**Background**

Rehabilitation clinics treat patients who can't yet walk unaided. They need a powered lower-limb exoskeleton: two motor-driven legs strapped to the patient, who practises standing, walking and sitting with crutches while a therapist helps. A small medical-device firm builds it to order, one clinic at a time, about 50 a year.

**Goals**

- Wearers up to 80 kg. Hip to knee 380 to 480 mm and knee to floor 440 to 540 mm, in steps of 10 mm or less, correctable on a seated patient without removing covers. Clear width between the hip mounts 300 to 360 mm.
- Hip from 15° extension to 95° flexion; knee from straight to 100°.
- Hip and knee each give 35 N·m continuously and 75 N·m at peak, from straight to 95°, and reach 160°/s.
- Ankle free from 10° toes up to 20° toes down, lifting the forefoot with at least 3.5 N·m when level. The forward lean of the shank has a settable limit that carries 50 N·m.
- 1.5 hours of walking per charge.
- Without power, hips and knees hold 120 N·m from straight to 95°. A helper can free each leg even with the main battery flat.

**Constraints**

- Mass at most 27 kg. Thigh and shank units at most 80 mm thick, apart from what holds the limb.
- Patients wear their own shoes, sizes 39 to 44, up to 112 mm wide. Straps are 45 mm webbing.
- Fingers must be kept out of the moving joints. Dry indoor use. IEC 80601-2-78 applies.
- Parts and labour at most €20,000 a unit, for a selling price near €45,000. Tools made for single shapes may cost €10,000 for the whole product.
- The maker is a precision machining and fitting shop. Two fitters assemble each unit with hand tools.

## Design

**What the legs must carry**

The wearer's weight goes mostly through their own bones, and the machine's through its own feet. The structure is therefore sized by joint torque. The holding case leads: half of an 80 kg wearer's weight, 392 N, acting 300 mm from a joint gives 118 N·m, which is the brief's 120. At the ankle the case is 50 N·m on the lean limit.

**Drives that lie along the bone**

The servo motor is 97 mm long and its brake 26 mm. Set across the joint they make 123 mm, and the limit is 80. A flat motor with a strain-wave reducer could fit, but four of them would press hard on €20,000. I lay a 40 mm motor along each link instead. The hip's drive sits in the thigh and the knee's in the shank, and both units come out about 70 mm thick. All four drives are alike, mirrored from side to side, so the fitters learn one build.

A powered ankle would repeat about 1.2 kg of bought drive parts at the end of each leg, where it costs most to swing. The ankle is sprung.

**From 0.42 N·m to a walking knee**

The motor turns a 12 × 2 mm ball screw through a 19 to 36 tooth belt. The nut pulls two rods on a 32 mm crank. A 45 mm crank would give more torque, but its eye would sweep 53.5 mm from the axis, against 40.5 mm, and widen the knee.

Torque is motor torque × 36/19 × π per mm × effective lever, with 0.87 assumed for efficiency. The worst place in the brief's range is the straight knee, where the lever is 19 mm: 0.42 × 1.895 × π × 19 × 0.87 = 41 N·m continuous, and 84 N·m at the motor's 0.85 N·m peak. Near mid-stroke the driver limits the joint to 47 and 90 N·m. The ratio there is 190 to 1, so 6,000 rpm gives 190°/s. With the hip fully back only 28 N·m remains. I accept that, because the cranks are phased for stance and for rising from a chair.

The 1.2 N·m brake closes without power. It holds 1.2 × 1.895 × π × 19 = 136 N·m at the straight knee, and about 230 near mid-stroke. The screw then carries 1.2 × 1.895 × 2π / 0.002 = 7.1 kN, against 8.9 kN static. Each rod takes half of that. The rods are bowed 5.5 mm to clear the pivot shaft with the hip extended, so their 10 × 4 mm section sees 89 MPa direct and 294 MPa bending. That calls for quenched and tempered 42CrMo4, with a yield near 900 MPa.

The rods also push the nut sideways. A wide miniature rail takes this thrust, estimated at 0.65 of its static rating at the motor's peak with the hip fully back. A load that slips the brake there would take about 1.05 times the rating. The carriage must grow or the hip's rear stop move toward 15°, and that case is to be tested. The pivot shaft runs in a 40 × 52 bearing in the frame and a 17 × 30 bearing in an outer cheek, one on each side of the crank.

**Frames that keep the screw straight**

Each frame is milled from 7075. The seats for rail, bulkhead, screw block and pivot bearing are cut in one set-up, so the screw's alignment comes from the machine and not from the fitter. A shim under the yoke sets the nut's height, and wide screw holes let it settle sideways.

**Fitting one machine to many patients**

The thigh link and ankle strut slide in channels in the frames. A friction clamp would give any length but could slip unseen. A dog-point screw stands in one of a row of holes at 5 mm pitch instead, and a key reaches it through a 4 mm hole in the cover. Shoulder screws guide each link and end its travel.

The links are 42CrMo4, 7.8 mm thick. Aluminium of the same sideways stiffness would need ∛3 times that, 11.2 mm, and push the whole drive outward.

At the waist, two hollow arms slide in a back support and are clamped through slots with an engraved scale. Two M10 bolts clamp a few degrees of side tilt at each hip.

**A foot that lifts itself**

A tang below the ankle lies between a spring plunger and an M8 screw. Two nested springs give about 19 N/mm × 13 mm × 17.5 mm = 4.3 N·m at level, and if one breaks the other still pushes the toes up, the inner one with only 1.2 N·m. The M8 screw sets the forward lean anywhere from level to 15°. A block on the strut stops the toes' fall at 25°.

The sole plate is 7075, 8 mm thick where the ankle bracket stands and tapering to 3 mm at the toe. The heel cup is 116 mm wide inside. Its sides rise at the instep to lugs with 47 mm slots, 2 mm above the ankle's bar, where the webbing passes straight through. A 6 mm hole there would take the strap only with an end fitting.

**Covers without moulds**

Each leg has a front cover and a rear shell on thigh and shank, left and right: eight shapes. Eight moulds can't come out of €10,000, so these, the cuffs and the box are sintered in PA12, which also allows screw pads and inner walls in one piece. Flat parts are laser cut. Inside the thigh cover a wall, with a brim on the frame, keeps fingers from the hip's crank and rods, but for the loom's 8 mm slot.

**Power, stopping and letting go**

Two 25.2 V, 5.7 Ah packs in series hold 287 Wh. At an estimated mean draw of 180 W that lasts 1.6 hours. A chopper and resistor burn the energy that full packs refuse when the wearer sits down.

One contact of the stop button cuts the drive rail. The other closes all four brakes through a switch of their own, whatever the controllers do. The brakes act through the belts, so a torn belt frees its joint. That hazard stays open until a brake sits on the screw. Each leg has a release button. Both run from one separate primary battery, so they work with the packs flat. That battery has to be checked at every service.

One loom a leg runs through the hollow arm and past the hip to its driver board. A second runs under a lid in the thigh link to the knee. It bends tightly in deep knee flexion, and I treat it as a wear part. Its bending life must be tested to set when it is changed.

**Order of assembly and service**

1. The pivot shaft goes into the frame, then rail and carriage, then rods, crank and yoke as one bench-pressed unit.
2. Bulkhead, screw, motor block, bearings, belt, guard and cheek follow.
3. The foot is built with its strut beforehand. The sliding link, inner plate and cuffs then close each frame.
4. The box is built and filled on the back support. Arms, hip blocks and hangers follow. Then the thighs are screwed to the hangers and the shanks to the thigh links.
5. Covers go on last, so each drive can be reached by removing two printed parts.

**Check against the brief**

- Lengths: met. Hip to knee 370 to 490 mm, knee to floor 434 to 554 mm, steps of 5 mm, set through the cover.
- Clear hip width: met, 288 to 378 mm.
- Joint ranges: met. Hip 21° back and 108° forward, knee 2° past straight to 112°.
- Peak torque: met by calculation, 84 N·m at the worst place.
- Continuous torque and speed: to be tested. The 41 N·m leaves out heat under the closed covers, and 190°/s falls to about 165 with the packs at 42 V. A shortfall calls for vents or a faster winding.
- Ankle: range met, 15° up and 25° down; lift met, 4.3 N·m. The 50 N·m lean load is to be tested. I estimate 110 MPa at the bracket's corner on the sole.
- Running time: 1.6 hours on an estimated draw, to be tested.
- Holding an 80 kg wearer without power: to be tested. Brake and screw give 136 N·m at the straight knee; the thrust bearings' static rating is to be confirmed with their supplier. Release with flat packs: met, as a leg's two brakes draw 1 A at 12 V and the release battery gives 12.8 V at 1 A. The leg then bends with about 10 N·m.
- Mass: to be weighed. Machines of this kind suggest 22 kg, and the pieces drawn here may come nearer 24, both under 27.
- Thickness: met, 70 mm.
- Shoes and webbing: met for shoes with a 116 mm cup, and for webbing with 47 mm strap slots at the cuffs and the heel cup.
- Fingers: missed at the hip's crank and rods, the hip's stops, the knee and the ankle. The rods pass 4 mm behind the loom's 8 mm slot, where ISO 13857 asks for 20 mm. The stop lugs of hip and knee, the top of the shank cover and the ankle's stop pin stay open, so hands must be kept away. Guards must cover these gaps through the whole travel of each joint before release. The model still lacks these guards.
- Dry indoor use: met with sealed pivot bearings and nut wipers. IEC 80601-2-78: to be tested.
- Cost: not costed. Parts, labour and tools must be priced against both limits before release. The common drive and the printed covers serve it.

design.py (build123d, millimetres) builds the pieces and their assembly, and ends with product, the parts list, where each made piece names the folder of its shop programs. Its other words: bodies: what moves as one, the first standing still; joins: how the copies of a body hold; joints: a tree, each at 0 in the pose drawn; stops: copies that meet at the end of a range; loops: pins that close a linkage; couples: gears, screws, belts and cables; followers: pushed along until they touch; springs: their two ends; cables: drawn only; order: each copy with the way it comes from, and how far; show: about six seconds of the product at work; yearly: how many are made in a year; spec: the ratings, loads, sizes and flows of such a product; drives: what moves each axis; balances: it walks, flies, swims or balances; tolerances: datums, sizes and fits that matter, by piece. Part 1 of 5:

FILE: design.py
"""Powered lower-limb rehabilitation exoskeleton.

Leg pieces are drawn for the right leg, with X forward, Y up along the link and Z outboard, and the joint's axis at the origin.
Pieces of the back are drawn with X forward, Y left and Z up, and the origin midway between the hips.
"""

import math
from functools import cache

from build123d import *


# ---------------------------------------------------------------- axes and pose
THIGH, SHANK, ANKLE_H, PELVIS, TOE_OUT = 430, 420, 49, 380, 7
HIP_RANGE, KNEE_RANGE, ANKLE_RANGE, TILT_RANGE = (-21, 108), (-2, 112), (-25, 15), (-4, 3)
THIGH_RANGE, SHANK_RANGE, PELVIS_RANGE = (370, 490), (385, 505), (320, 410)
HIP_STOP_ANGLES, KNEE_STOP_ANGLE = (-23, 110), -2.5  # metal stops, just past the ranges
POSE = {"right": (22.5, 60, -2.5), "left": (2.5, 6.5, 4)}  # hip flexion, knee flexion, toes up
FITTING_FLEXION = 60

# ---------------------------------------------------------------- threads
PITCH = {2.5: 0.45, 3: 0.5, 4: 0.7, 5: 0.8, 6: 1, 8: 1.25, 10: 1.5}
CLEARANCE = {2.5: 2.9, 3: 3.4, 4: 4.5, 5: 5.5, 6: 6.6, 8: 9, 10: 11}
COUNTERSINK = 2.24  # head of ISO 10642, in diameters
CAP_HEAD = {3: (5.5, 2.5), 4: (7, 3), 5: (8.5, 4), 6: (10, 5), 10: (16, 8)}  # ISO 4762: head, key
BUTTON_HEAD = {2.5: (4.7, 1.5), 3: (5.7, 2), 4: (7.6, 2.5), 5: (9.5, 3), 6: (10.5, 4), 8: (14, 5)}  # ISO 7380: head, key
LEAD_IN = 0.5
SLIDE_FIT, GROOVE_FIT, LOCATING_FIT = 0.05, 0.04, 0.02  # a side
LIGHT_PRESS = 0.03  # interference of bushes and pins
SEAT_FIT, JOURNAL_FIT, TIP_FIT, NEEDLE_FIT = 0.02, 0.01, 0.015, 0.03  # the same for the bearings, N7 and k5
RELIEF_D = 4.2  # where the cutter runs out of a pocket's corner

# ---------------------------------------------------------------- layers of a leg, from the wearer outward
PLATE_T, FRAME_Z0, LINK_Z0, LINK_Z1 = 2.5, 2, 2.2, 10
BOSS_Z0, RAIL_Z, SEAT_Z, WEB_Z, GUIDE_PAD_Z, FRAME_Z1 = 10.5, 12, 13, 14, 17, 20
PLATE_Z0 = FRAME_Z0 - PLATE_T

# ---------------------------------------------------------------- frames and length slides
BOSS_R, FRAME_SHOULDER, BOSS_END, CHANNEL_TOP = 30, -38, -52, -74
THIGH_EDGE = [(34, FRAME_SHOULDER), (34, -140), (31.5, -220), (24.5, -300)]  # half width, height
SHANK_EDGE = [(33, FRAME_SHOULDER), (32, -190), (26, -245), (16.5, -351)]
SHANK_PLATE_END = (15.5, -365)
THIGH_LINK_W, STRUT_W = 38, 26
# Two shoulder screws guide each sliding link and end its travel. A screw in the frame's front edge, reached from outside, locks it in one of a row of holes.
GUIDE_Y, GUIDE_SLOT, GUIDE_RECESS, GUIDE_PAD_W = (-211, -229), 7.4, 12, 12
GUIDE_HEAD, GUIDE_SHOULDER, GUIDE_THREAD = (11, 2.7), (7, 4), (5, 7)  # DIN 923: diameter, length
LOCK_Y, LOCK_SCREW, LOCK_DOG, LOCK_LIFT, LOCK_KEY_HOLE = -238, (5, 16), (3.5, 2.5), 3.2, 4  # ISO 4028; the cover keeps it captive
INDEX_STEP, INDEX_HOLE = 5, (3.6, 3.2)
LINK_OVERRUN = 10  # link beyond its upper guide screw at the longest setting
THIGH_PLATE_SCREWS = [(s * x, y) for x, y in ((27, -52), (27, -128), (22.8, -268)) for s in (-1, 1)]
SHANK_PLATE_SCREWS = [(s * x, y) for x, y in ((18, -55), (18, -80), (18, -105), (16.3, -308)) for s in (-1, 1)]
THIGH_COVER_SCREWS, SHANK_COVER_SCREWS, COVER_SCREW_Z, PAD_BEVEL = (-62, -150, -248), (-62, -198, -276), 8, 1.5

# ---------------------------------------------------------------- pivot and crank
INNER_BEARING, INNER_BEARING_Z = (40, 52, 7), 12  # 6808
OUTER_BEARING, OUTER_BEARING_Z = (17, 30, 7), 54  # 6903, full complement; it slides on the shaft
BEARING_LIP = 2
PIVOT_PCD, PIVOT_SCREWS, SPIGOT_D, SPIGOT_L = 30, 6, 20, 3
PIVOT_DOWEL, PIVOT_DOWEL_PROUD, PIVOT_DOWEL_HOLE = (6, 14), 4.5, 5.2
PIVOT_SHIM = (17, 24, 0.5)  # DIN 988, chosen from 0.3 to 0.7 to leave 0.05 of end play
COLLAR_D, COLLAR_Z1, NECK_D, HEX_AF, SHAFT_Z1, SPACER_D = 43.5, 21, 22, 18, 59, 21
MAGNET, MAGNET_HOLDER, MAGNET_Z1, GLUE_GAP = (6, 2.5), (12, 7), 60, 0.1  # the aluminium holder keeps the steel shaft off the magnet's poles
CRANK_R, CRANK_T, CRANK_HUB_R, CRANK_EYE_R, CRANK_PIN, CRANK_PIN_L = 32, 20, 15, 8.5, 8, 28
HEX_BAND = 0.014  # plus or minus, on each flat of shaft and crank
HIP_CRANK, KNEE_CRANK = 54, -52  # angle above forward, with the joint straight
NEEDLE = (8, 12, 10)  # HK0810
ROD_L, ROD_T, ROD_W, ROD_EYE_R, ROD_GAP, ROD_BUSH = 90, 4, 10, 7.5, 0.2, (8, 10, 4)
ROD_BOW = 5.5  # clears the shaft's neck with the hip extended

# ---------------------------------------------------------------- ball screw, rail and yoke
SCREW_X, SCREW_Z, SCREW_D, SCREW_LEAD = 22, 39, 12, 2
TIP_BEARING, FIXED_BEARING = (6, 13, 5), (10, 26, 8)  # 686, 7000
SCREW_TIP_Y, TIP_SHOULDER_Y, LOCK_END_Y, SCREW_END_Y, DRIVE_END_D = -41, -46.5, -192, -216, 8
NUT_D, NUT_L, NOSE_D, NOSE_L = 24, 31, 20, 6
YOKE_W, YOKE_TOP, YOKE_STEP, YOKE_FACE, YOKE_NECK_W, TRUNNION_L = 26, 7, -8.5, -18, 16.4, 4.5
YOKE_FOOT_Y, YOKE_FOOT_T, YOKE_HOLE = (-29.5, 2.5), 4.7, 3.6  # the wide holes let the yoke find the screw's axis sideways
YOKE_SHIM_T = 0.5  # chosen in steps of 0.025, it sets the nut to the screw's height
RAIL_W, RAIL_H, RAIL_TOP, RAIL_L, RAIL_PITCH, RAIL_HOLES, RAIL_END, RAIL_SINK, RAIL_ROOM = 18, 7, -45.5, 110, 30, 4, 14.5, 4.5, 0.3  # miniature size 9, wide
CARRIAGE, CARRIAGE_HOLES, CARRIAGE_Y, CARRIAGE_GAP = (30, 50.7, 12), (23, 24), -13.5, 2.9  # the rods' side thrust takes 0.3 of its static rating at mid-stroke, and 0.47 at push-off
CARRIAGE_BAY = (6.2, -44.5)  # the corner that the frame's boss leaves free for it
BULKHEAD_Y, BULKHEAD_T, BULKHEAD_X, BULKHEAD_Z0, BULKHEAD_NOSE_R, BULKHEAD_SCREWS = -44, 8, (-16, 5), 18.5, 9.5, (-11, 0)
BUFFER_T, BUFFER_W, BUFFER_SLOT = 3, 19, 13.5

# ---------------------------------------------------------------- screw block, motor and belt
BLOCK_Y1, BLOCK_Y0, BLOCK_X, BLOCK_BASE_X1, BLOCK_Z1, BLOCK_LIP = -168, -186, (4.5, 38), 32, 55.5, 2.3
BLOCK_SCREW_X, BLOCK_SCREW_Y, BLOCK_CHEEK_SCREW = (8, 25), (-172, -182), (7, -173)
BLOCK_DOWEL, BLOCK_DOWEL_AT, BLOCK_DOWEL_PROUD = (4, 8), (16.5, -177), 2.8
CAP_W, CAP_T, CAP_HOLES, CAP_GAP = 32, 3, 24, 0.3  # the cap clamps the bearings, and stands off the block
MOTOR_D, MOTOR_L, MOTOR_Z, MOTOR_PCD, MOTOR_PILOT, MOTOR_SHAFT, MOTOR_SHAFT_L, MOTOR_STUB_L = 40, 97, 34.5, 30, 20, 6, 28, 16
FLANGE_T, FLANGE_R, BELT_TAKE_UP = 4, 19, 1.6
MOTOR_CLOCK = -25  # turns the motor's screws clear of both runs of the belt
BRAKE_L, BRAKE_PCD, BRAKE_SEAT, BRAKE_DISC = 26, 33, 20, (28, 2, 6)  # the disc: diameter, from and to
ROTOR, SHAFT_FLAT, LOCK_NUT = (20, 10, 70), 0.5, (16, 5)  # the rotor: diameter, from and to
BELT_PITCH, BELT_TEETH, BELT_W, BELT_Y, MOTOR_TEETH, SCREW_TEETH = 3, 52, 15, -200.7, 19, 36  # HTD 3M
BELT_BACK, BELT_LAND, BELT_TOOTH = 0.8, 0.38, [(0.35, 1.14), (0.63, 0.94), (0.84, 0.55), (0.94, 0)]  # half a tooth: along, deep
PULLEY_FACE, PULLEY_FLANGE, PULLEY_HUB_L, PULLEY_GROOVE, MOTOR_HUB_D, SCREW_HUB_D = 16.4, 1.2, 7, (2, 1.28), 13, 17
KEY_W, KEY_L, KEY_DEPTH = 2, 10, (1.2, 1)  # DIN 6885 A; depth in the shaft and in the hub
# A printed guard lies between the belt and the leads. Those of motor and encoders lie in a trough on its back, and the others snap into its comb. The cover closes trough and guard.
GUARD_T, GUARD_Y, GUARD_ROOM, GUARD_FRONT, GUARD_DISC_R, GUARD_COLLAR = 1.2, (-191.6, -211), (12, 19.5), 14, 17, (9.5, -216)  # the room: radius about each pulley
GUARD_COMB_T, GUARD_TRAVEL, GUARD_FOOT, GUARD_SCREWS = 1.8, 25, (7, 2), [(-23.5, -220), (23.5, -220)]
GUARD_TROUGH = [(8, 58, 1), (5, 58, 1), (5, 46), (-7.6, 46), (-7.6, 52.8, 0.8), (-10, 52.8, 0.8), (-14, 44)]
GUARD_COMB = [(-33.3, 14), (8, 14), *GUARD_TROUGH, (-22, 30), (-33.3, 25, 2)]
GUARD_WALL = [(-27, 14), (27, 14), (27, 25), *GUARD_TROUGH, (-22, 34), (-22, 19, 2), (-27, 17)]
COMB_NOTCHES = [((-30.2, 19.8), 6.2, 180), ((-25.4, 15.4), 2.8, 270)]  # for the loom and the brake's lead: place, width, and the way that the notch opens

# ---------------------------------------------------------------- cheek and boards of a drive
CHEEK_R, CHEEK_Z1, STRAP_Z1, STRAP_X, STRAP_END, CHEEK_STEP, CHEEK_WALL = 19, 62, 60, (-1, 17), -182, -25, 2.5
ENCODER_BOARD, ENCODER_T, ENCODER_HOLES = (24, 14, -33), 1, [(-8.5, -20), (8.5, -20)]  # width, top, bottom
DRIVER_BOARD, DRIVER_Y, BOARD_T = (38, 82), -257, 1.6
DRIVER_HOLES = [(x, y) for y in (15, -37) for x in (-15, 15)]
DRIVER_PLUGS = {"bus in": (-9, 35.5), "bus out": (9, 35.5), "motor": (0, 25.3), "motor encoder": (-12.7, 24.5), "joint encoder": (12.7, 24.5), "brake": (-7.6, -37), "sole": (7.6, -37)}
ENCODER_PLUG = (0, -29.5)
LOOM_D, KNEE_LOOM_D, MOTOR_LEAD_D, SIGNAL_D, CORE_D = 6, 5, 4.5, 2.5, 2
SOCKET_H, PLUG_H, SMALL_PLUG_H, XH_PLUG_H = 10, 17.5, 6.5, 9.8  # the plugs' heights as mated
SPARE_LOOP = (7, -257, 19)  # where the knee loom's length for the longest thigh lies: centre, radius
CLIP_SCREW, CLIP_ANGLE, CLIP_W, CLIP_T, CLIP_REACH = (-22.5, -36), -11, 7, 0.8, 7.5  # a P-clip takes the pull off each loom's plug

# ---------------------------------------------------------------- knee
HIP_DISC_R, KNEE_DISC_R, KNEE_FLARE_R = 35, 37, 30
KNEE_STOP_W, KNEE_STOP_Y, KNEE_STOP_SCREWS, KNEE_LUG_Y = 26, (40, 62), [(-8, 51), (8, 51)], 56
DUCT_W, DUCT_Z0, DUCT_Y = 6.5, 3.7, (40, 131)
LID_W, LID_T, LID_Y = 30, 1, (63, 114)
LID_SEAM_Y, LID_SEAM = (76, 83), (28, 0.3)  # two seams run across the lid: length, depth
LID_NOTCH_Y = 88  # from here up the loom can rise out of its duct, as the shortest thigh needs
WEB_NOTCH_Y = -244

# ---------------------------------------------------------------- covers
COVER_T, SHELL_T, COVER_RIM_Z = 2.5, 2, 2
BED_ANGLE = -42  # the long covers lie across the printer's chamber
# height, rim x, widest x, its z, crown x, crown z, crease x, crease z, rear edge x, rear edge z
THIGH_COVER = [
    (116, 46, 48, 30, 6, 52, -16, 51, -31, 45),
    (68, 49, 52, 32, 6, 63, -17, 61, -30, 51),
    (20, 50, 54, 34, 6, 69, -16, 67, -29, 57),
    (-28, 50, 54, 34, 6, 69, -15, 67, -27, 59),
    (-76, 50, 54, 34, 7, 68, -13, 66.5, -24, 60),
    (-124, 50, 53, 34, 9, 67, -10, 66, -20, 61),
    (-172, 48, 51, 34, 12, 66, -6, 65, -15, 61.5),
    (-220, 43, 46, 33, 14, 62, 1, 61.5, -7, 58.5),
    (-268, 36, 39, 26, 17, 52, 8, 51.5, 2, 49),
    (-316, 29, 31, 18, 21, 39, 16, 38.7, 12, 37),
]
SHANK_COVER = [
    (62, 41, 45, 40, 2, 65, -31, 61, -41, 53),
    (14, 41, 45, 44, 4, 69, -23, 66, -39, 55),
    (-34, 40, 45, 44, 5, 69, -19, 66.5, -35, 57),
    (-82, 38, 45, 43, 7, 68, -14, 66, -30, 58.5),
    (-130, 38, 45, 42, 10, 67, -9, 65.5, -24, 60),
    (-178, 38, 45, 41, 13, 66, -2, 65, -17, 61),
    (-226, 37, 44, 38, 16, 61, 3, 60.5, -9, 57.5),
    (-274, 35, 41, 30, 18, 52, 7, 51.5, -2, 49),
    (-322, 32, 36, 22, 20, 41, 11, 40.6, 4, 38.5),
    (-370, 29, 31, 15, 22, 29, 16, 28.7, 11, 27),
]
THIGH_COVER_TOP = [(-32, 96), (-29, 107), (-21, 111), (-8, 108), (14, 93), (35, 75), (50, 56), (56, 34)]
SHANK_COVER_TOP = [(-42, 44), (-39, 53), (-30, 56), (-18, 51), (-6, 44), (10, 36), (28, 34), (47, 36)]
THIGH_COVER_END, SHANK_COVER_END = ((-30, -300), (34, -314)), ((10, -367), (34, -361))
THIGH_WALL_Y, SHANK_WALL_Y, END_WALL_Z = -299.5, -346, 21  # end walls close the covers above the sliding link
HIP_CLEARING = (-56, 41)  # the cover clears the hip block above this height and inside this layer
# Behind that opening a wall in the cover and a brim on the frame shut fingers out from crank and rods. The loom swings in the slot between them
SHIELD_R, SHIELD_T, SHIELD_X, SHIELD_END_ANGLE, SHIELD_SLOT_Y, SHIELD_SLOT_Z, BRIM_Z0 = 41.5, 1.8, 39.6, 128, -20, 28, 18
# height, rear x, z where the wall turns in, x where it lies level, top z, front edge x
THIGH_SHELL = [
    (28, -38.5, 30, -14, 57, -26),
    (-19, -38.5, 33, -14, 58, -24),
    (-66, -38, 34.5, -13.6, 58.1, -21),
    (-113, -37.5, 34.5, -13.6, 58.1, -17),
    (-160, -37.5, 34.5, -13.6, 58.1, -12),
    (-207, -36, 33, -10, 56.5, -5),
    (-254, -32, 27, -6, 49, 3),
    (-312, -27, 18, -2, 35, 15),
]
SHANK_SHELL = [
    (0, -43, 32, -18, 57, -35),
    (-50, -41, 34, -16, 58, -30),
    (-100, -38.5, 34.5, -13.6, 58.1, -24),
    (-150, -37.5, 34.5, -13.6, 58.1, -17),
    (-200, -36, 33, -11, 57, -9),
    (-250, -29.5, 29, -5, 50.2, -1),
    (-300, -24, 23, -1, 39.5, 5),
    (-351, -19.5, 16, 2, 28.3, 12),
]
KNEE_CLEARING = (-48, 22)  # the shell clears the thigh link

# ---------------------------------------------------------------- cuffs
THIGH_CUFFS, SHANK_CUFF = (-90, -220), -135
BAND_T, BAND_H, BAND_X, BAND_TEE_X, BAND_TEE_H = 6, 36, (-37, 36), 20, 64
BAND_SCREWS = [(x, y) for x in (24.5, -24.5) for y in (-10, 10)]
LOOP_D, LOOP_H, LOOP_X, LOOP_R = 4, 52, (24, 52), 5
LOOP_PIN_D, LOOP_PIN_X, LOOP_PIN_WALL, LOOP_PIN_CHAMFER, LOOP_PIN_SLOT = 2, 30, 0.4, 0.45, 0.24  # a spring pin goes through each leg of a loop
BRACKET_T, BRACKET_X, BRACKET_ANGLE, BRACKET_R, BRACKET_LEAF = 6, (-11, -37), 50, 9, 36
CUFF_T, CUFF_STRAIGHT, CUFF_SCREWS, CUFF_SEAT = 9, (1, 23), (11, 28), 6.5  # along the bracket's leaf
THIGH_CUFF_SHELL, SHANK_CUFF_SHELL = (72, 76, 5, 17, 11), (38, 18, 24, 4, 7)  # height, radius, straight tip, corner, depth of the keeper
CUFF_HOLE_D, CUFF_HOLE_AT = 4, (15, 26)  # two holes in each thigh cuff take its padding
KEEPER_L, KEEPER_H, KEEPER_WALL = 22, 36, 2.5
KEEPER_SLOT = (47, 3)  # for 45 mm webbing

# ---------------------------------------------------------------- ankle and foot
ANKLE_PIN_D, ANKLE_PIN_PCD, ANKLE_BUSH = 16, 10, (16, 18, 3.9, 24, 1)  # bore, outside, length in the eye, flange, its thickness
ANKLE_BOSS_R, ANKLE_Z0, ANKLE_FLOOR_Z, ANKLE_FACE_Z, ANKLE_Z1, ANKLE_PIN_Z = 18, -4, 1.1, 11.1, 18, (-3, 15.5)
ANKLE_BAR_X, ANKLE_BAR_Y, ANKLE_REAR_TOP, ANKLE_FRONT_TOP, ANKLE_NOSE_TOP = (-37, 67), -27, -1, 7, -12
ANKLE_STRIP_X, ANKLE_STRIP_Y, ANKLE_POST_X = (-37, 88), -33.5, (-28, 58, 74)
ANKLE_CHEEK_SCREWS, ANKLE_STRIP_SCREWS = [(-28, -8), (26, -2), (54, -2)], [(x, z) for x in (-20, 30, 81) for z in (1, 12)]
# A double-action joint, as on leg braces: the strut's tang lies between a spring that lifts the toes and a screw that stops the shank leaning forward
TANG_Y, TANG_R = -17.5, 6.5
SPRING_D, SPRING_Z, SPRING_PLAY = 15, 6.1, 0.2
SPRING_L, SPRING_FREE = 49, 62  # with the foot level, and free
TOE_SPRING, INNER_SPRING = (SPRING_D, 2.4, 12), (9.2, 1.5, 21.5)  # outside, wire, active coils
PLUNGER_NOSE, PLUNGER_DISC, PLUNGER_GUIDE = (6, 6), (15, 2.5), (5.8, 12)  # diameter, length
LEAN_SCREW, LEAN_SCREW_Z = (8, 25), 5.3  # set for the wearer between level and the end of the range, where it is drawn
ANKLE_STOP_X, ANKLE_STOP_Y, ANKLE_STOP_T, ANKLE_STOP_SCREWS, ANKLE_STOP_PIN_X = (-33, -3), (19, 33), 9, [(-8, 22.5), (-8, 29.5)], -27
ANKLE_STOP_PIN_L, ANKLE_STOP_KEY = 20, 2  # the stop's key lies in a groove across the strut
FOOT_W, HEEL_X, TOE_X, TOE_R, SOLE_T, TREAD_T = 124, -108, 180, 28, 8, 1.5  # the width takes a size 44 shoe
SOLE_TAPER_X, SOLE_TOE_T, SOLE_BLEND = 92, 3, 20  # thick where the bracket takes the ankle's moment out of it, and thin toward the toes
CUP_T, CUP_FLANGE, CUP_FRONT = 4, (15, 3), 88
CUP_LUG, CUP_LUG_WALL, CUP_SLOT_Y = (33, 18), 5, ANKLE_FRONT_TOP + 2  # the lug's rear end and top; its slot lets the webbing out above the ankle's bar
CUP_TOP = [(-110, 20), (-55, 8), (24, -6)]
CUP_WINDOW = [(-54, -31, 4), (-54, 1, 5), (72, -25, 2), (72, -31, 2)]
CUP_SLOTS, CUP_SLOT_H, CUP_SLOT_X = (-23, -11, 1), 6.5, -92
CUP_SCREWS = [(x, s * (FOOT_W - CUP_T - CUP_FLANGE[0]) / 2) for x in (-46, 15, 78) for s in (-1, 1)]
SOLE_FILM = (-88, 165, 84, 0.5)  # heel, toe, width, thickness
HEEL_PAD_T = 3  # on the film, so that the shoe stands on it and not on the cup's flange
FOOT_Z = ANKLE_Z0 - FOOT_W / 2
SOLE_Y = -ANKLE_H + TREAD_T + SOLE_T
ANKLE_STOP_PIN_Z = (ANKLE_FACE_Z + ANKLE_Z1) / 2
SPRING_END_X = TANG_R + PLUNGER_NOSE[1] + PLUNGER_DISC[1] + SPRING_L
SOLE_SLOPE = math.degrees(math.atan2(SOLE_T - SOLE_TOE_T, TOE_X - SOLE_TAPER_X))

# ---------------------------------------------------------------- hip block and waist
HIP_X, HIP_Y, HIP_STEP_Y, HIP_Z = (-18, 28), (48, 188), 119, (-14, -8, 31, 37)
HIP_WALL, HIP_CORNER, HIP_BLEND, HIP_PANEL_SCREWS = 10, 3, 1.5, [(-13, 57.5), (23, 57.5), (-3, 183)]
HIP_CORNER_CUT, HIP_CORNER_Z = ((5, 48), (28, 55.4)), 18.5  # under the cover, the lower front corner clears the finger shield
HIP_PAD_W, HIP_PAD_Y, HIP_PAD_H = 31, (92, 173), 2
TILT_Y, TILT_Z, TILT_BOLT, KNUCKLE_Y, KNUCKLE_Z1, KNUCKLE_FLOOR_Z = 66, 9, 10, (43, 104), 20, -5
TILT_LOCK_Y, TILT_LOCK_HOLE = 94, 13.5  # a second clamp bolt, whose wide hole stops the side tilt both ways
HANGER_Z0, HANGER_NECK_X1, HIP_LUG_Y, KNUCKLE_STEP = -2, 22, 45, (44.5, 17.5)  # the step passes under the frame's brim
BELT_LOOP_Y, BELT_LOOP_Z, BELT_PIN_L = 150, -9, 10  # a strap loop behind each hip block takes the waist belt
ARM_H, ARM_T, ARM_R, ARM_LEAD, ARM_END, ARM_BLEND = (128, 183), 32, 62, 14, 31, 2
TONGUE_Y, TONGUE_Z, TONGUE_X1, TONGUE_R, TONGUE_SCREWS = (134, 177), (8, 16), 18, 4.2, [(x, y) for x in (-9, 11) for y in (142, 169)]
ARM_CHANNEL, ARM_CHANNEL_H, ARM_CHANNEL_END, ARM_LID_W, ARM_LID_T = 22, 40, (64, 9), 25, 2.5
ARM_CLAMP, ARM_CLAMP_H, ARM_WIRE, LOOM_HOLE, LOOM_Z = 43, (142, 169), (-93, 76), 9, 22
SUPPORT_X, SUPPORT_W, SUPPORT_H, SUPPORT_R, SUPPORT_POCKET = -130, 210, (113, 191), 8, (-124, 194, 40)
CLAMP_PLATE_T, WIDTH_TICK = 8, (5, 9, 0.3)  # a scale between the slots, by which the width is set beforehand: step, length, depth
CLAMP_PLATE_SCREWS = [(y, z) for y in (-90, -30, 30, 90) for z in (120, 187)]

# ---------------------------------------------------------------- back box
BOX_X, BOX_W, BOX_H, BOX_R, BOX_EDGE, BOX_WALL = (-148, -86, -66), 260, (191, 359), 18, 6, 2.5
BOX_BULGE, BOX_SCREW_HOLE = 12, 5  # the front is bowed toward the wearer
BUZZER, SOUND_PCD, SOUND_HOLE_D = (38, 4), 10, 2.5  # on the main board, behind a ring of holes in the rear wall
BOX_SCREWS = [(y, z) for y in (-118, 118) for z in (203, 347)]
FITTING_HEAD, FITTING_DEPTH, FITTING_NUT, STOP_HEAD = (18, 2), 26, (18, 3), (16, 5, 10)  # the stop's head: diameter, from and to
POD_X, POD_W, POD_L, POD_H, FITTING_Z, FITTING_D = -86, 23, 59, 3, (266, 237), 16
CHASSIS_T, CHASSIS_R, CHASSIS_X, CHASSIS_W, CHASSIS_SHOULDER, CHASSIS_TOP, CHASSIS_FOOT = 6, 9, -66.5, 192, 208, 350, (-128, 80)
CHASSIS_SCREWS = [(x, y) for x in (-109, -119) for y in (-25, 25)]
FRONT_SCREWS = [(y, z) for y in (-86, 86) for z in (211, 344)]
PACK, PACK_Z, PACK_GAP, PACK_HOLES = (41, 70, 138), 284, 1, (-48, 48)
CARRIER_T, CARRIER_H, CARRIER_W, CARRIER_D, CARRIER_FLANGE, CARRIER_Z = 2, 124, 144, 44, 20, 277
CARRIER_SCREWS = [(y, z) for y in (-86, 86) for z in (229, 325)]
STANDOFF_L, BOARD_INSET = 8, 4
RELEASE_AT, RELEASE_WELL = (-112, 98), (20, 4)  # a helper's brake release for each leg, sunk in the top
RELEASE_PACK, RELEASE_PACK_HOLES = (36, 88, 18), [(0, -48), (0, 48)]  # on the carrier's right flank
RESISTOR, RESISTOR_HOLES, RESISTOR_TAG, LUG_T = (14.2, 49, 14.8), [(-10.7, -19.85), (10.7, 19.85)], 11, 2.5  # on its left flank
LAMPS = {"charge 1": (-22.5, 14), "charge 2": (-28, 14), "charge 3": (-33.5, 14), "charge 4": (-39, 14), "mode": (-22.5, 7), "fault": (-39, 7)}  # on the main board
LIGHT_PIPE, LIGHT_PIPE_HEAD, LIGHT_PIPE_BOSS = (3, 20), (3.8, 0.8), (7, 8)  # they carry the lamps' light through the rear wall
POWER_BOARD, POWER_Z, MAIN_BOARD, MAIN_Z = (128, 64), 249, (96, 48), 312
POWER_PLUGS = {"right leg": (57.6, 0), "left leg": (-57.6, 0), "right pack": (56.5, -16.6), "left pack": (-56.5, -16.6), "stop": (56, 14), "switch": (50, 23), "charger": (-59, 16.2), "main": (0, 26),
               "resistor": (-42, 26), "release battery": (13.2, 27.6), "right release": (40, 27.6), "left release": (-13, 27.6)}
EDGE_PLUG = (9, 4)  # the large sockets face sideways: how far their plugs stand past the board's edge, and above its face
SOCKET_PEG_D, SOCKET_PEGS = 3, [(s * 59.3, y) for s in (-1, 1) for y in (-2.35, 2.35)] + [(-59.3, POWER_PLUGS["charger"][1])]  # Micro-Fit
MAIN_PLUGS = {"power": (0, -18), "mode": (-41, 0)}


# ---------------------------------------------------------------- sizes that follow
def sin(angle):
    return math.sin(math.radians(angle))


def cos(angle):
    return math.cos(math.radians(angle))


def tan(angle):
    return math.tan(math.radians(angle))


def turned(x, y, angle):
    return x * cos(angle) - y * sin(angle), x * sin(angle) + y * cos(angle)


def bolt_circle(diameter, count, start=0):
    return [turned(diameter / 2, 0, start + 360 * k / count) for k in range(count)]


def corners(width, height, inset=0):
    return [(a * (width / 2 - inset), b * (height / 2 - inset)) for b in (-1, 1) for a in (-1, 1)]


def half_width(edge, y):
    (x0, y0), (x1, y1) = next((a, b) for a, b in zip(edge, edge[1:]) if b[1] <= y)
    return x0 + (x1 - x0) * (y - y0) / (y1 - y0)


def belt_centres():
    """Distance between the pulleys at which the belt is taut."""
    span = BELT_PITCH * BELT_TEETH / 4
    for _ in range(20):
        slope = math.asin((SCREW_PITCH_R - MOTOR_PITCH_R) / span)
        length = 2 * span * math.cos(slope) + SCREW_PITCH_R * (math.pi + 2 * slope) + MOTOR_PITCH_R * (math.pi - 2 * slope)
        span += (BELT_PITCH * BELT_TEETH - length) / 2
    return span


def yoke_height(crank_angle):
    x, y = turned(CRANK_R, 0, crank_angle)
    return y - math.sqrt(ROD_L**2 - (SCREW_X - x) ** 2)


def tang_front(angle):
    """Where the plunger's nose lies: on the tang's round end, or on its flank once the toes are up."""
    if angle <= 0:
        return TANG_Y * sin(angle) + TANG_R
    return TANG_R / cos(angle) + (TANG_Y + PLUNGER_NOSE[0] / 2 - LEAD_IN) * tan(angle)


TOE_SPRING_DRAWN = SPRING_L + TANG_R - tang_front(POSE["right"][2])
MOTOR_PITCH_R, SCREW_PITCH_R = (teeth * BELT_PITCH / math.tau for teeth in (MOTOR_TEETH, SCREW_TEETH))
BELT_SPAN = belt_centres()
BELT_ANGLE = math.degrees(math.asin((SCREW_Z - MOTOR_Z) / BELT_SPAN))
MOTOR_X, MOTOR_Y = SCREW_X - BELT_SPAN * cos(BELT_ANGLE), BLOCK_Y0 + FLANGE_T
MOTOR_SCREWS = [(MOTOR_X + x, MOTOR_Z + z) for x, z in bolt_circle(MOTOR_PCD, 4, 45 + MOTOR_CLOCK)]
BRAKE_SCREWS = bolt_circle(BRAKE_PCD, 3)
CAP_SCREWS = [(SCREW_X + x, SCREW_Z + z) for x, z in corners(CAP_HOLES, CAP_HOLES)]
RAIL_SCREWS = [(SCREW_X, RAIL_TOP - RAIL_END - k * RAIL_PITCH) for k in range(RAIL_HOLES)]
SHAFT_SEATS = (INNER_BEARING[0] + JOURNAL_FIT, OUTER_BEARING[0] - JOURNAL_FIT, SPIGOT_D - 0.02)  # journal, tip, spigot
SPACER_BORE, ANKLE_JOURNAL = OUTER_BEARING[0] + 0.2, ANKLE_PIN_D - 0.03
PIVOT_DOWELS, SPACER_L = bolt_circle(PIVOT_PCD, 2, 90), OUTER_BEARING_Z - PIVOT_SHIM[2] - SCREW_Z - CRANK_T / 2
LINK_MID_Z, GUIDE_SEAT_Z = (LINK_Z0 + LINK_Z1) / 2, LINK_Z1 - GUIDE_SHOULDER[1]
CRANK_Z0, CRANK_Z1 = SCREW_Z - CRANK_T / 2, SCREW_Z + CRANK_T / 2
YOKE_FOOT_Z = RAIL_Z + CARRIAGE[2] + YOKE_SHIM_T - SCREW_Z
YOKE_SCREWS = [(x, CARRIAGE_Y + y) for x, y in corners(*CARRIAGE_HOLES)]
FORK_X = (HIP_X[0] + HIP_WALL, HIP_X[1] - HIP_WALL)
KNUCKLE_X = (FORK_X[0] + SLIDE_FIT / 2, FORK_X[1] - SLIDE_FIT / 2)
TILT_BOLTS = [(TILT_Y, TILT_Z), (TILT_LOCK_Y, TILT_Z)]
BULKHEAD_SIDES = (BULKHEAD_Y - BULKHEAD_T / 2, BULKHEAD_Y + BULKHEAD_T / 2)
ARM_BEND = turned(HIP_X[0] - ARM_LEAD, ARM_T / 2 - ARM_R, TOE_OUT)  # centre of the waist arm's bow: behind and inboard of the hip
ARM_X = ARM_BEND[0] - ARM_R
SUPPORT_FRONT = ARM_X + ARM_T / 2
WIDTH_TRAVEL = [(width - PELVIS) / 2 for width in PELVIS_RANGE]
PACK_X = CHASSIS_X - CHASSIS_T
PACK_Y = (PACK[1] + PACK_GAP) / 2
PACK_SCREWS = [(s * PACK_Y, PACK_Z + z) for s in (-1, 1) for z in PACK_HOLES]
BOARD_X = PACK_X - CARRIER_D - STANDOFF_L
BOARD_SCREWS = [(y, middle + z) for size, middle in ((POWER_BOARD, POWER_Z), (MAIN_BOARD, MAIN_Z)) for y, z in corners(*size, BOARD_INSET)]
FLANK_X, FLANK_Y = PACK_X - (CARRIER_D + CARRIER_T) / 2, CARRIER_W / 2 + CARRIER_T
RESISTOR_SCREWS, RELEASE_PACK_SCREWS = ([(FLANK_X + x, s * FLANK_Y, CARRIER_Z - s * y) for x, y in holes] for s, holes in ((1, RESISTOR_HOLES), (-1, RELEASE_PACK_HOLES)))
LIGHT_PIPES = [(-x, MAIN_Z + y) for x, y in LAMPS.values()]
WIDTH_TICKS = [s * (ARM_CLAMP + travel) for s in (-1, 1) for travel in range(int(WIDTH_TRAVEL[0]), int(WIDTH_TRAVEL[1]) + 1, WIDTH_TICK[0])]
HIP_HEIGHT = THIGH * cos(POSE["left"][0]) + SHANK * cos(POSE["left"][0] - POSE["left"][1]) + ANKLE_H

FORE, AFT, UP, DOWN, OUT, IN = (1, 0, 0), (-1, 0, 0), (0, 1, 0), (0, -1, 0), (0, 0, 1), (0, 0, -1)
LOW = (Align.CENTER, Align.CENTER, Align.MIN)


# ================================================================ sketches and holes
def layer(z):
    return Plane.XY.offset(z)


def across(y):
    """The plane square to a link at height y: sketches in X and Z, and extrudes downward."""
    return Plane.XZ.offset(-y)


def upright(x):
    return Plane.YZ.offset(x)


def outline(*points):
    """A polygon; a third number rounds that corner."""
    area = sum(a[0] * b[1] - b[0] * a[1] for a, b in zip(points, points[1:] + points[:1]))
    with BuildSketch() as sketch:
        Polygon(*[p[:2] for p in points[:: 1 if area > 0 else -1]], align=None)
        for x, y, *radius in points:
            if radius and radius[0]:
                fillet(sketch.vertices().sort_by_distance((x, y, 0))[0], radius[0])
    return sketch.sketch


def panel(x0, x1, y0, y1, radius=0):
    return outline((x0, y0, radius), (x1, y0, radius), (x1, y1, radius), (x0, y1, radius))


def slot(a, b, width):
    with BuildSketch() as sketch:
        with Locations(((a[0] + b[0]) / 2, (a[1] + b[1]) / 2)):
            SlotCenterToCenter(math.dist(a, b), width, rotation=math.degrees(math.atan2(b[1] - a[1], b[0] - a[0])))
    return sketch.sketch


def locating_pocket(x0, x1, y0, y1, side_fit=LOCATING_FIT):
    """Takes a square foot of these sizes. Its corners are relieved along Y, so that the side walls at x0 and x1 stay flat."""
    x0, x1, y0, y1 = x0 - side_fit, x1 + side_fit, y0 - GROOVE_FIT, y1 + GROOVE_FIT
    with BuildSketch() as pocket:
        add(panel(x0, x1, y0, y1))
        for x in (x0 + RELIEF_D / 2, x1 - RELIEF_D / 2):
            add(slot((x, y0), (x, y1), RELIEF_D))
    return pocket.sketch


def both_edges(edge, first=0, last=0):
    """A tapered plate from its half widths."""
    side = [(*edge[0], first), *edge[1:-1], (*edge[-1], last)]
    return outline(*side, *[(-p[0], *p[1:]) for p in side[::-1]])


def near(sketch, *points):
    return [sketch.vertices().sort_by_distance((*p, 0))[0] for p in points]


@cache
def turning(*profile):
    """A solid of revolution about Z from (diameter, z) pairs."""
    with BuildPart() as part:
        with BuildSketch(Plane.XZ):
            add(outline(*[(d / 2, z) for d, z in profile]))
        revolve(axis=Axis.Z)
    return part.part


def plain(d, depth):
    return turning((0, 0), (d, 0), (d, -depth), (0, -depth))


def seat(d, depth):
    return turning((0, 0), (d + 2 * LEAD_IN, 0), (d, -LEAD_IN), (d, -depth), (0, -depth))


def tapped(d, depth, pitch=0):
    """A blind thread; the tap drill runs two pitches deeper."""
    pitch = pitch or PITCH[d]
    return turning((0, 0), (d, 0), (d, -depth), (d - pitch, -depth), (d - pitch, -depth - 2 * pitch), (0, -depth - 2 * pitch))


def countersunk(d, depth):
    head, hole = COUNTERSINK * d, CLEARANCE[d]
    return turning((0, 0), (head, 0), (hole, (hole - head) / 2), (hole, -depth), (0, -depth))


def counterbored(d, bore, sink, depth):
    return turning((0, 0), (bore, 0), (bore, -sink), (CLEARANCE[d], -sink), (CLEARANCE[d], -depth), (0, -depth))


def drill(cutter, way, points):
    """Cuts a hole from each point along way."""
    with Locations(*[Plane(point, z_dir=-Vector(way)).location for point in points]):
        add(cutter, mode=Mode.SUBTRACT)


def on(z, points):
    return [(x, y, z) for x, y in points]


def at_height(y, points):
    return [(x, y, z) for x, z in points]


def at_depth(x, points):
    return [(x, y, z) for y, z in points]


def left(piece):
    return mirror(piece, Plane.XY)


# ================================================================ frames and sliding links
def link_frame(edge, link_w, plate_screws, cover_screws, cuffs, knee):
    end, channel = edge[-1][1], link_w / 2 + SLIDE_FIT
    shoulder, (bore, outside, _) = edge[0][0], INNER_BEARING
    with BuildPart() as frame:
        with BuildSketch(layer(FRAME_Z0)):
            add(both_edges(edge, 6, 2))
        extrude(amount=WEB_Z - FRAME_Z0)
        with BuildSketch(layer(BOSS_Z0)) as boss:
            Circle(BOSS_R)
            flank = half_width(edge, BOSS_END)
            bay = (half_width(edge, CARRIAGE_BAY[1]), CARRIAGE_BAY[1]), (*CARRIAGE_BAY, 2.2), (CARRIAGE_BAY[0], BOSS_END)
            add(outline((BOSS_R, 0), (shoulder, FRAME_SHOULDER), *bay, (-flank, BOSS_END), (-shoulder, FRAME_SHOULDER), (-BOSS_R, 0)))
            if knee:  # the lug that stops the knee just past straight
                root, tip = (turned(KNEE_STOP_W / 2, y, KNEE_STOP_ANGLE) for y in (20, KNEE_LUG_Y))
                add(outline(root, (*tip, 1.5), (tip[0] + 6, tip[1], 2), (BOSS_R, 30, 8), (BOSS_R, 0)))
                fillet(near(boss, (root[0] + 0.3, 26.5)), 4)
            else:  # the lug that meets the hanger's knuckle with the hip extended
                root, corner, tip = (turned(KNUCKLE_X[0], y, -HIP_STOP_ANGLES[0]) for y in (20, BOSS_R, HIP_LUG_Y))
                add(outline(root, (*tip, 1.5), (-BOSS_R - 2, tip[1] - 3, 3), (-BOSS_R, 0)))
                fillet(near(boss, corner), 2.2)
        extrude(amount=FRAME_Z1 - BOSS_Z0)
        if not knee:
            with BuildSketch(layer(BRIM_Z0)):
                Circle(SHIELD_R + SHIELD_T)
                reach = 2 * SHIELD_R
                add(outline((0, 0), (BOSS_R, FRAME_SHOULDER), (reach, FRAME_SHOULDER / 2), (reach, reach), turned(reach, 0, SHIELD_END_ANGLE)), mode=Mode.INTERSECT)
            extrude(amount=FRAME_Z1 - BRIM_Z0)
        with BuildSketch(layer(FRAME_Z0)):  # channel of the sliding link
            add(panel(-channel, channel, end - 20, CHANNEL_TOP, 6))
        extrude(amount=LINK_Z1 - FRAME_Z0, mode=Mode.SUBTRACT)
        with BuildSketch(layer(RAIL_Z)):  # the rail is pushed against the front wall of its pocket
            add(locating_pocket(SCREW_X - RAIL_W / 2 - RAIL_ROOM, SCREW_X + RAIL_W / 2 - LOCATING_FIT, RAIL_TOP - RAIL_L - 2 * RAIL_ROOM, RAIL_TOP + RAIL_ROOM))
        extrude(amount=FRAME_Z1 - RAIL_Z, mode=Mode.SUBTRACT)
        with BuildSketch(layer(SEAT_Z)):  # the groove that locates the screw block
            add(panel(-50, 50, BLOCK_Y0 - GROOVE_FIT, BLOCK_Y1 + GROOVE_FIT))
        extrude(amount=WEB_Z - SEAT_Z, mode=Mode.SUBTRACT)
        with BuildSketch(layer(BULKHEAD_Z0)):  # the bulkhead slides in from the rear, up to the groove's end
            add(locating_pocket(-50, BULKHEAD_X[1], *BULKHEAD_SIDES))
        extrude(amount=FRAME_Z1 - BULKHEAD_Z0, mode=Mode.SUBTRACT)
        with BuildSketch(layer(WEB_Z)):
            add(slot((0, GUIDE_Y[0]), (0, GUIDE_Y[1]), GUIDE_PAD_W))
        extrude(amount=GUIDE_PAD_Z - WEB_Z)
        posts = [(x, DRIVER_Y + y) for x, y in DRIVER_HOLES]
        with BuildSketch(layer(WEB_Z)):
            with Locations(*posts):
                Circle(3)
        extrude(amount=FRAME_Z1 - WEB_Z)
        if not knee:  # the knee's loom rises here at every length setting
            with BuildSketch(layer(LINK_Z1)):
                add(slot((0, WEB_NOTCH_Y), (0, end - 10), DUCT_W + 2))
            extrude(amount=WEB_Z - LINK_Z1, mode=Mode.SUBTRACT)
        drill(seat(outside - SEAT_FIT, FRAME_Z1 - INNER_BEARING_Z), IN, [(0, 0, FRAME_Z1)])
        drill(plain(outside - 2 * BEARING_LIP, FRAME_Z1), IN, [(0, 0, FRAME_Z1)])
        drill(plain(3, RAIL_Z), IN, on(RAIL_Z, RAIL_SCREWS))
        drill(plain(3, WEB_Z), IN, on(WEB_Z, GUARD_SCREWS))
        drill(plain(BLOCK_DOWEL[0] + LOCATING_FIT, SEAT_Z), IN, [(*BLOCK_DOWEL_AT, SEAT_Z)])
        drill(tapped(3, 6), IN, on(FRAME_Z1, [*posts, CLIP_SCREW]))
        drill(plain(GUIDE_THREAD[0], GUIDE_PAD_Z - LINK_Z1), IN, [(0, y, GUIDE_PAD_Z) for y in GUIDE_Y])
        drill(plain(LOCK_SCREW[0], shoulder), FORE, [(0, LOCK_Y, LINK_MID_Z)])
        drill(counterbored(4, 8, 9, 20), OUT, [(x, BULKHEAD_Y, FRAME_Z0) for x in BULKHEAD_SCREWS])
        drill(countersunk(4, 4), OUT, [(BLOCK_SCREW_X[0], y, LINK_Z1) for y in BLOCK_SCREW_Y])
        drill(counterbored(4, 8, 6, 12), OUT, [(BLOCK_SCREW_X[1], y, FRAME_Z0) for y in BLOCK_SCREW_Y])
        drill(tapped(3, 7), OUT, on(FRAME_Z0, plate_screws))
        drill(plain(4, WEB_Z - FRAME_Z0), OUT, [(x, cuff + y, FRAME_Z0) for cuff in cuffs for x, y in BAND_SCREWS])
        for s in (-1, 1):
            drill(tapped(3, 7), (-s, 0, 0), [(s * (half_width(edge, y) + 0.5), y, COVER_SCREW_Z) for y in cover_screws])
    return frame.part


@cache
def make_thigh_frame_right():
    return link_frame(THIGH_EDGE, THIGH_LINK_W, THIGH_PLATE_SCREWS, THIGH_COVER_SCREWS, THIGH_CUFFS, knee=False)


def make_thigh_frame_left():
    return left(make_thigh_frame_right())


@cache
def make_shank_frame_right():
    return link_frame(SHANK_EDGE, STRUT_W, SHANK_PLATE_SCREWS, SHANK_COVER_SCREWS, [SHANK_CUFF], knee=True)


def make_shank_frame_left():
    return left(make_shank_frame_right())


def inner_plate(edge, screws, cuffs):
    with BuildPart() as plate:
        with BuildSketch(layer(PLATE_Z0)):
            add(both_edges(edge, 6, 3))
        extrude(amount=PLATE_T)
        drill(countersunk(3, PLATE_T), OUT, on(PLATE_Z0, screws))
        drill(plain(CLEARANCE[4], PLATE_T), OUT, [(x, cuff + y, PLATE_Z0) for cuff in cuffs for x, y in BAND_SCREWS])
    return plate.part


def make_thigh_plate():
    return inner_plate(THIGH_EDGE, THIGH_PLATE_SCREWS, THIGH_CUFFS)


def make_shank_plate():
    return inner_plate([*SHANK_EDGE, SHANK_PLATE_END], SHANK_PLATE_SCREWS, [SHANK_CUFF])


def length_slide(lengths, width):
    """The stepped slot of a sliding link, whose ends stop the guide screws, and the index holes in its front edge."""
    play = (GUIDE_SLOT - GUIDE_SHOULDER[0]) / 2
    ends = (0, lengths[0] + GUIDE_Y[1] + play), (0, lengths[1] + GUIDE_Y[0] - play)
    with BuildPart() as cutter:
        with BuildSketch(layer(LINK_Z0)):
            add(slot(*ends, GUIDE_SLOT))
        extrude(amount=LINK_Z1 - LINK_Z0)
        with BuildSketch(layer(LINK_Z0)):
            add(slot(*ends, GUIDE_RECESS))
        extrude(amount=GUIDE_SEAT_Z + SLIDE_FIT - LINK_Z0)
        with BuildSketch(upright(width / 2)):
            with Locations(*[(length + LOCK_Y, LINK_MID_Z) for length in range(lengths[0], lengths[1] + 1, INDEX_STEP)]):
                Circle(INDEX_HOLE[0] / 2)
        extrude(amount=-INDEX_HOLE[1])
    return cutter.part


def pivot_holes(crank_angle, inner_z):
    """The register, dowel holes and screw holes by which a disc takes the pivot shaft."""
    drill(seat(SPIGOT_D, SPIGOT_L + 1), IN, [(0, 0, LINK_Z1)])
    drill(plain(PIVOT_DOWEL[0] + LOCATING_FIT, PIVOT_DOWEL_HOLE), IN, on(LINK_Z1, [turned(*point, crank_angle) for point in PIVOT_DOWELS]))
    drill(countersunk(5, LINK_Z1 - inner_z), OUT, on(inner_z, bolt_circle(PIVOT_PCD, PIVOT_SCREWS, crank_angle)))

@cache
def make_thigh_link_right():
    half, top = THIGH_LINK_W / 2, THIGH_RANGE[1] + GUIDE_Y[0] + LINK_OVERRUN
    with BuildPart() as link:
        with BuildSketch(layer(LINK_Z0)) as blank:
            Circle(KNEE_DISC_R)
            add(outline((-half, 0), (half, 0), (half, top, 4), (-half, top, 4)))
            fillet(near(blank, (-half, KNEE_DISC_R), (half, KNEE_DISC_R)), KNEE_FLARE_R)
        extrude(amount=LINK_Z1 - LINK_Z0)
        add(length_slide(THIGH_RANGE, THIGH_LINK_W), mode=Mode.SUBTRACT)
        with BuildSketch(layer(DUCT_Z0)):
            add(slot((0, DUCT_Y[0]), (0, DUCT_Y[1]), DUCT_W))
        extrude(amount=LINK_Z1, mode=Mode.SUBTRACT)
        with BuildSketch(layer(LINK_Z1 - LID_T - 0.1)):
            add(panel(-LID_W / 2 - 0.3, LID_W / 2 + 0.3, LID_Y[0] - 0.3, LID_Y[1] + 0.3, 4.3))
        extrude(amount=LINK_Z1, mode=Mode.SUBTRACT)
        pivot_holes(KNEE_CRANK, LINK_Z0)
        drill(plain(4, LINK_Z1), IN, on(LINK_Z1, KNEE_STOP_SCREWS))
    return link.part


def make_thigh_link_left():
    return left(make_thigh_link_right())


def make_link_lid():
    with BuildPart() as lid:
        with BuildSketch(layer(LINK_Z1 - LID_T - 0.1)):
            add(panel(-LID_W / 2, LID_W / 2, *LID_Y, 4))
            add(slot((0, LID_NOTCH_Y), (0, DUCT_Y[1]), DUCT_W), mode=Mode.SUBTRACT)
        extrude(amount=LID_T)
        length, depth = LID_SEAM
        with BuildSketch(layer(LINK_Z1 - 0.1)):
            with Locations(*[(0, y) for y in LID_SEAM_Y]):
                Rectangle(length, depth)
        extrude(amount=-depth, mode=Mode.SUBTRACT)
    return lid.part


def make_knee_stop():
    with BuildPart() as stop:
        with BuildSketch(layer(LINK_Z1)):
            add(panel(-KNEE_STOP_W / 2, KNEE_STOP_W / 2, *KNEE_STOP_Y, 2))
            add(slot((0, KNEE_STOP_Y[0] - 5), (0, KNEE_STOP_Y[1] - 7), DUCT_W), mode=Mode.SUBTRACT)
        extrude(amount=FRAME_Z1 - LINK_Z1)
        drill(counterbored(4, 7.5, 5, 10), IN, on(FRAME_Z1, KNEE_STOP_SCREWS))
    return stop.part


@cache
def make_ankle_strut_right():
    half, top = STRUT_W / 2, SHANK_RANGE[1] + GUIDE_Y[0] + LINK_OVERRUN
    with BuildPart() as strut:
        with BuildSketch(layer(LINK_Z0)) as blank:
            Circle(half)
            add(outline((-half, 0), (half, 0), (half, top, 4), (-half, top, 4)))
            add(slot((0, 0), (0, TANG_Y), 2 * TANG_R))  # the tang between the spring and the lean screw
            fillet(near(blank, (-TANG_R, -half), (TANG_R, -half)), 2.2)
        extrude(amount=LINK_Z1 - LINK_Z0)
        add(length_slide(SHANK_RANGE, STRUT_W), mode=Mode.SUBTRACT)
        drill(seat(ANKLE_BUSH[1] - LIGHT_PRESS, LINK_Z1), IN, [(0, 0, LINK_Z1)])
        with BuildSketch(layer(LINK_Z1)):
            add(panel(-STRUT_W, STRUT_W, ANKLE_STOP_Y[0] - SLIDE_FIT / 2, ANKLE_STOP_Y[1] + SLIDE_FIT / 2))
        extrude(amount=-ANKLE_STOP_KEY, mode=Mode.SUBTRACT)
        drill(plain(3, LINK_Z1), IN, on(LINK_Z1, ANKLE_STOP_SCREWS))
    return strut.part


def make_ankle_strut_left():
    return left(make_ankle_strut_right())


# ================================================================ the drive, the same at hips and knees
def make_pivot_shaft():
    (journal, tip, spigot), c = SHAFT_SEATS, LEAD_IN
    foot, collar = LINK_Z1 - SPIGOT_L, INNER_BEARING_Z + INNER_BEARING[2]
    with BuildPart() as shaft:
        add(turning((0, foot), (spigot - 2 * c, foot), (spigot, foot + c), (spigot, LINK_Z1), (journal - 2 * c, LINK_Z1), (journal, LINK_Z1 + c), (journal, collar), (COLLAR_D, collar),
                    (COLLAR_D, COLLAR_Z1), (NECK_D, COLLAR_Z1), (NECK_D, CRANK_Z1), (tip, CRANK_Z1), (tip, SHAFT_Z1 - c), (tip - 2 * c, SHAFT_Z1), (0, SHAFT_Z1)))
        with BuildSketch(layer(CRANK_Z0)):
            Circle(NECK_D)
            RegularPolygon(HEX_AF / 2 - LOCATING_FIT, 6, major_radius=False, mode=Mode.SUBTRACT)
        extrude(amount=CRANK_T, mode=Mode.SUBTRACT)
        drill(plain(MAGNET_HOLDER[0], MAGNET_HOLDER[1] - MAGNET_Z1 + SHAFT_Z1), IN, [(0, 0, SHAFT_Z1)])
        drill(plain(5, COLLAR_Z1 - LINK_Z1), OUT, on(LINK_Z1, bolt_circle(PIVOT_PCD, PIVOT_SCREWS)))
        drill(plain(PIVOT_DOWEL[0] - SEAT_FIT, COLLAR_Z1 - LINK_Z1), OUT, on(LINK_Z1, PIVOT_DOWELS))
    return shaft.part


def make_magnet_holder():
    d, length = MAGNET_HOLDER
    with BuildPart() as holder:
        Cylinder((d - GLUE_GAP) / 2, length, align=LOW)
        chamfer(holder.edges().filter_by(GeomType.CIRCLE), LEAD_IN)
        drill(plain(MAGNET[0] + GLUE_GAP, MAGNET[1]), IN, [(0, 0, length)])
    return holder.part


def make_pivot_spacer():
    with BuildPart() as spacer:
        Cylinder(SPACER_D / 2, SPACER_L, align=LOW)
        Hole(SPACER_BORE / 2)
    return spacer.part


def make_crank():
    lean = math.degrees(math.asin((CRANK_HUB_R - CRANK_EYE_R) / CRANK_R))
    hub, eye = turned(0, CRANK_HUB_R, -lean), turned(0, CRANK_EYE_R, -lean)
    with BuildPart() as crank:
        with BuildSketch():
            Circle(CRANK_HUB_R)
            add(outline(hub, (CRANK_R + eye[0], eye[1]), (CRANK_R + eye[0], -eye[1]), (hub[0], -hub[1])))
            with Locations((CRANK_R, 0)):
                Circle(CRANK_EYE_R)
            RegularPolygon(HEX_AF / 2, 6, major_radius=False, mode=Mode.SUBTRACT)
        extrude(amount=CRANK_T)
        drill(seat(NEEDLE[1] - NEEDLE_FIT, CRANK_T), IN, [(CRANK_R, 0, CRANK_T)])
    return crank.part


def make_rod():
    half = ROD_W / 2
    with BuildPart() as rod:
        with BuildSketch() as blank:
            with BuildLine():
                flanks = [ThreePointArc((0, y), (ROD_L / 2, y - ROD_BOW), (ROD_L, y)) for y in (-half, half)]
                for end in (0, 1):
                    Line(flanks[0] @ end, flanks[1] @ end)
            make_face()
            with Locations((0, 0), (ROD_L, 0)):
                Circle(ROD_EYE_R)
            fillet(near(blank, *[(x, s * half) for x in (6, ROD_L - 6) for s in (-1, 1)]), 8)
        extrude(amount=ROD_T / 2, both=True)
        drill(plain(ROD_BUSH[1] - LIGHT_PRESS, ROD_T), IN, [(0, 0, ROD_T / 2)])
        drill(plain(CRANK_PIN - LIGHT_PRESS, ROD_T), IN, [(ROD_L, 0, ROD_T / 2)])
    return rod.part


def yoke_foot():
    """Forked at both ends: round the inner rod's eye, and round the nut."""
    (y0, y1), half, gap = YOKE_FOOT_Y, CARRIAGE[0] / 2, YOKE_NECK_W / 2
    with BuildSketch() as foot:
        add(panel(-half, half, y0, y1, 2))
        add(slot((0, 0), (0, 2 * y1), YOKE_NECK_W), mode=Mode.SUBTRACT)
        add(panel(-gap, gap, 2 * y0, YOKE_FACE, 2.2), mode=Mode.SUBTRACT)
        with Locations(*YOKE_SCREWS):
            Circle(YOKE_HOLE / 2, mode=Mode.SUBTRACT)
    return foot.sketch


def make_yoke():
    half, neck, sole = YOKE_W / 2, YOKE_NECK_W / 2, YOKE_FOOT_Z + YOKE_FOOT_T
    with BuildPart() as yoke:
        with BuildSketch(layer(YOKE_FOOT_Z)):
            add(yoke_foot())
        extrude(amount=YOKE_FOOT_T)
        with BuildSketch(layer(sole)):
            side = [(half, YOKE_FACE), (half, YOKE_STEP), (neck, YOKE_STEP, 3.2), (neck, YOKE_TOP, 2)]
            add(outline(*side, *[(-x, *rest) for x, *rest in side[::-1]]))
        extrude(amount=-2 * sole)
        with BuildSketch(layer(YOKE_FOOT_Z)):
            add(panel(-half, half, YOKE_FACE, YOKE_STEP))
        extrude(amount=half - YOKE_FOOT_Z)
        Cylinder((ROD_BUSH[0] - 0.03) / 2, CRANK_T + 2 * TRUNNION_L)
        drill(tapped(NOSE_D, NOSE_L + 1.5, 1), UP, [(0, YOKE_FACE, 0)])
        drill(plain(SCREW_D + 1, YOKE_TOP - YOKE_FACE), UP, [(0, YOKE_FACE, 0)])
    return yoke.part


def make_yoke_shim():
    with BuildPart() as shim:
        with BuildSketch():
            add(yoke_foot())
        extrude(amount=YOKE_SHIM_T)
    return shim.part


def make_bulkhead():
    (x0, x1), r = BULKHEAD_X, BULKHEAD_NOSE_R
    with BuildPart() as bulkhead:
        with BuildSketch(across(BULKHEAD_T / 2)):
            add(outline((x0, BULKHEAD_Z0), (x1, BULKHEAD_Z0), (x1, SCREW_Z - r, 3.5), (SCREW_X, SCREW_Z - r), (SCREW_X, SCREW_Z + r), (x1, SCREW_Z + r, 3.5), (x1, BLOCK_Z1), (x0, BLOCK_Z1)))
            with Locations((SCREW_X, SCREW_Z)):
                Circle(r)
        extrude(amount=BULKHEAD_T)
        for s in (-1, 1):
            drill(seat(TIP_BEARING[1] - TIP_FIT, BULKHEAD_T / 2), (0, -s, 0), [(SCREW_X, s * BULKHEAD_T / 2, SCREW_Z)])
        drill(tapped(4, 10), OUT, [(x, 0, BULKHEAD_Z0) for x in BULKHEAD_SCREWS])
        drill(tapped(4, 8.5), IN, [(x, 0, BLOCK_Z1) for x in BULKHEAD_SCREWS])
    return bulkhead.part
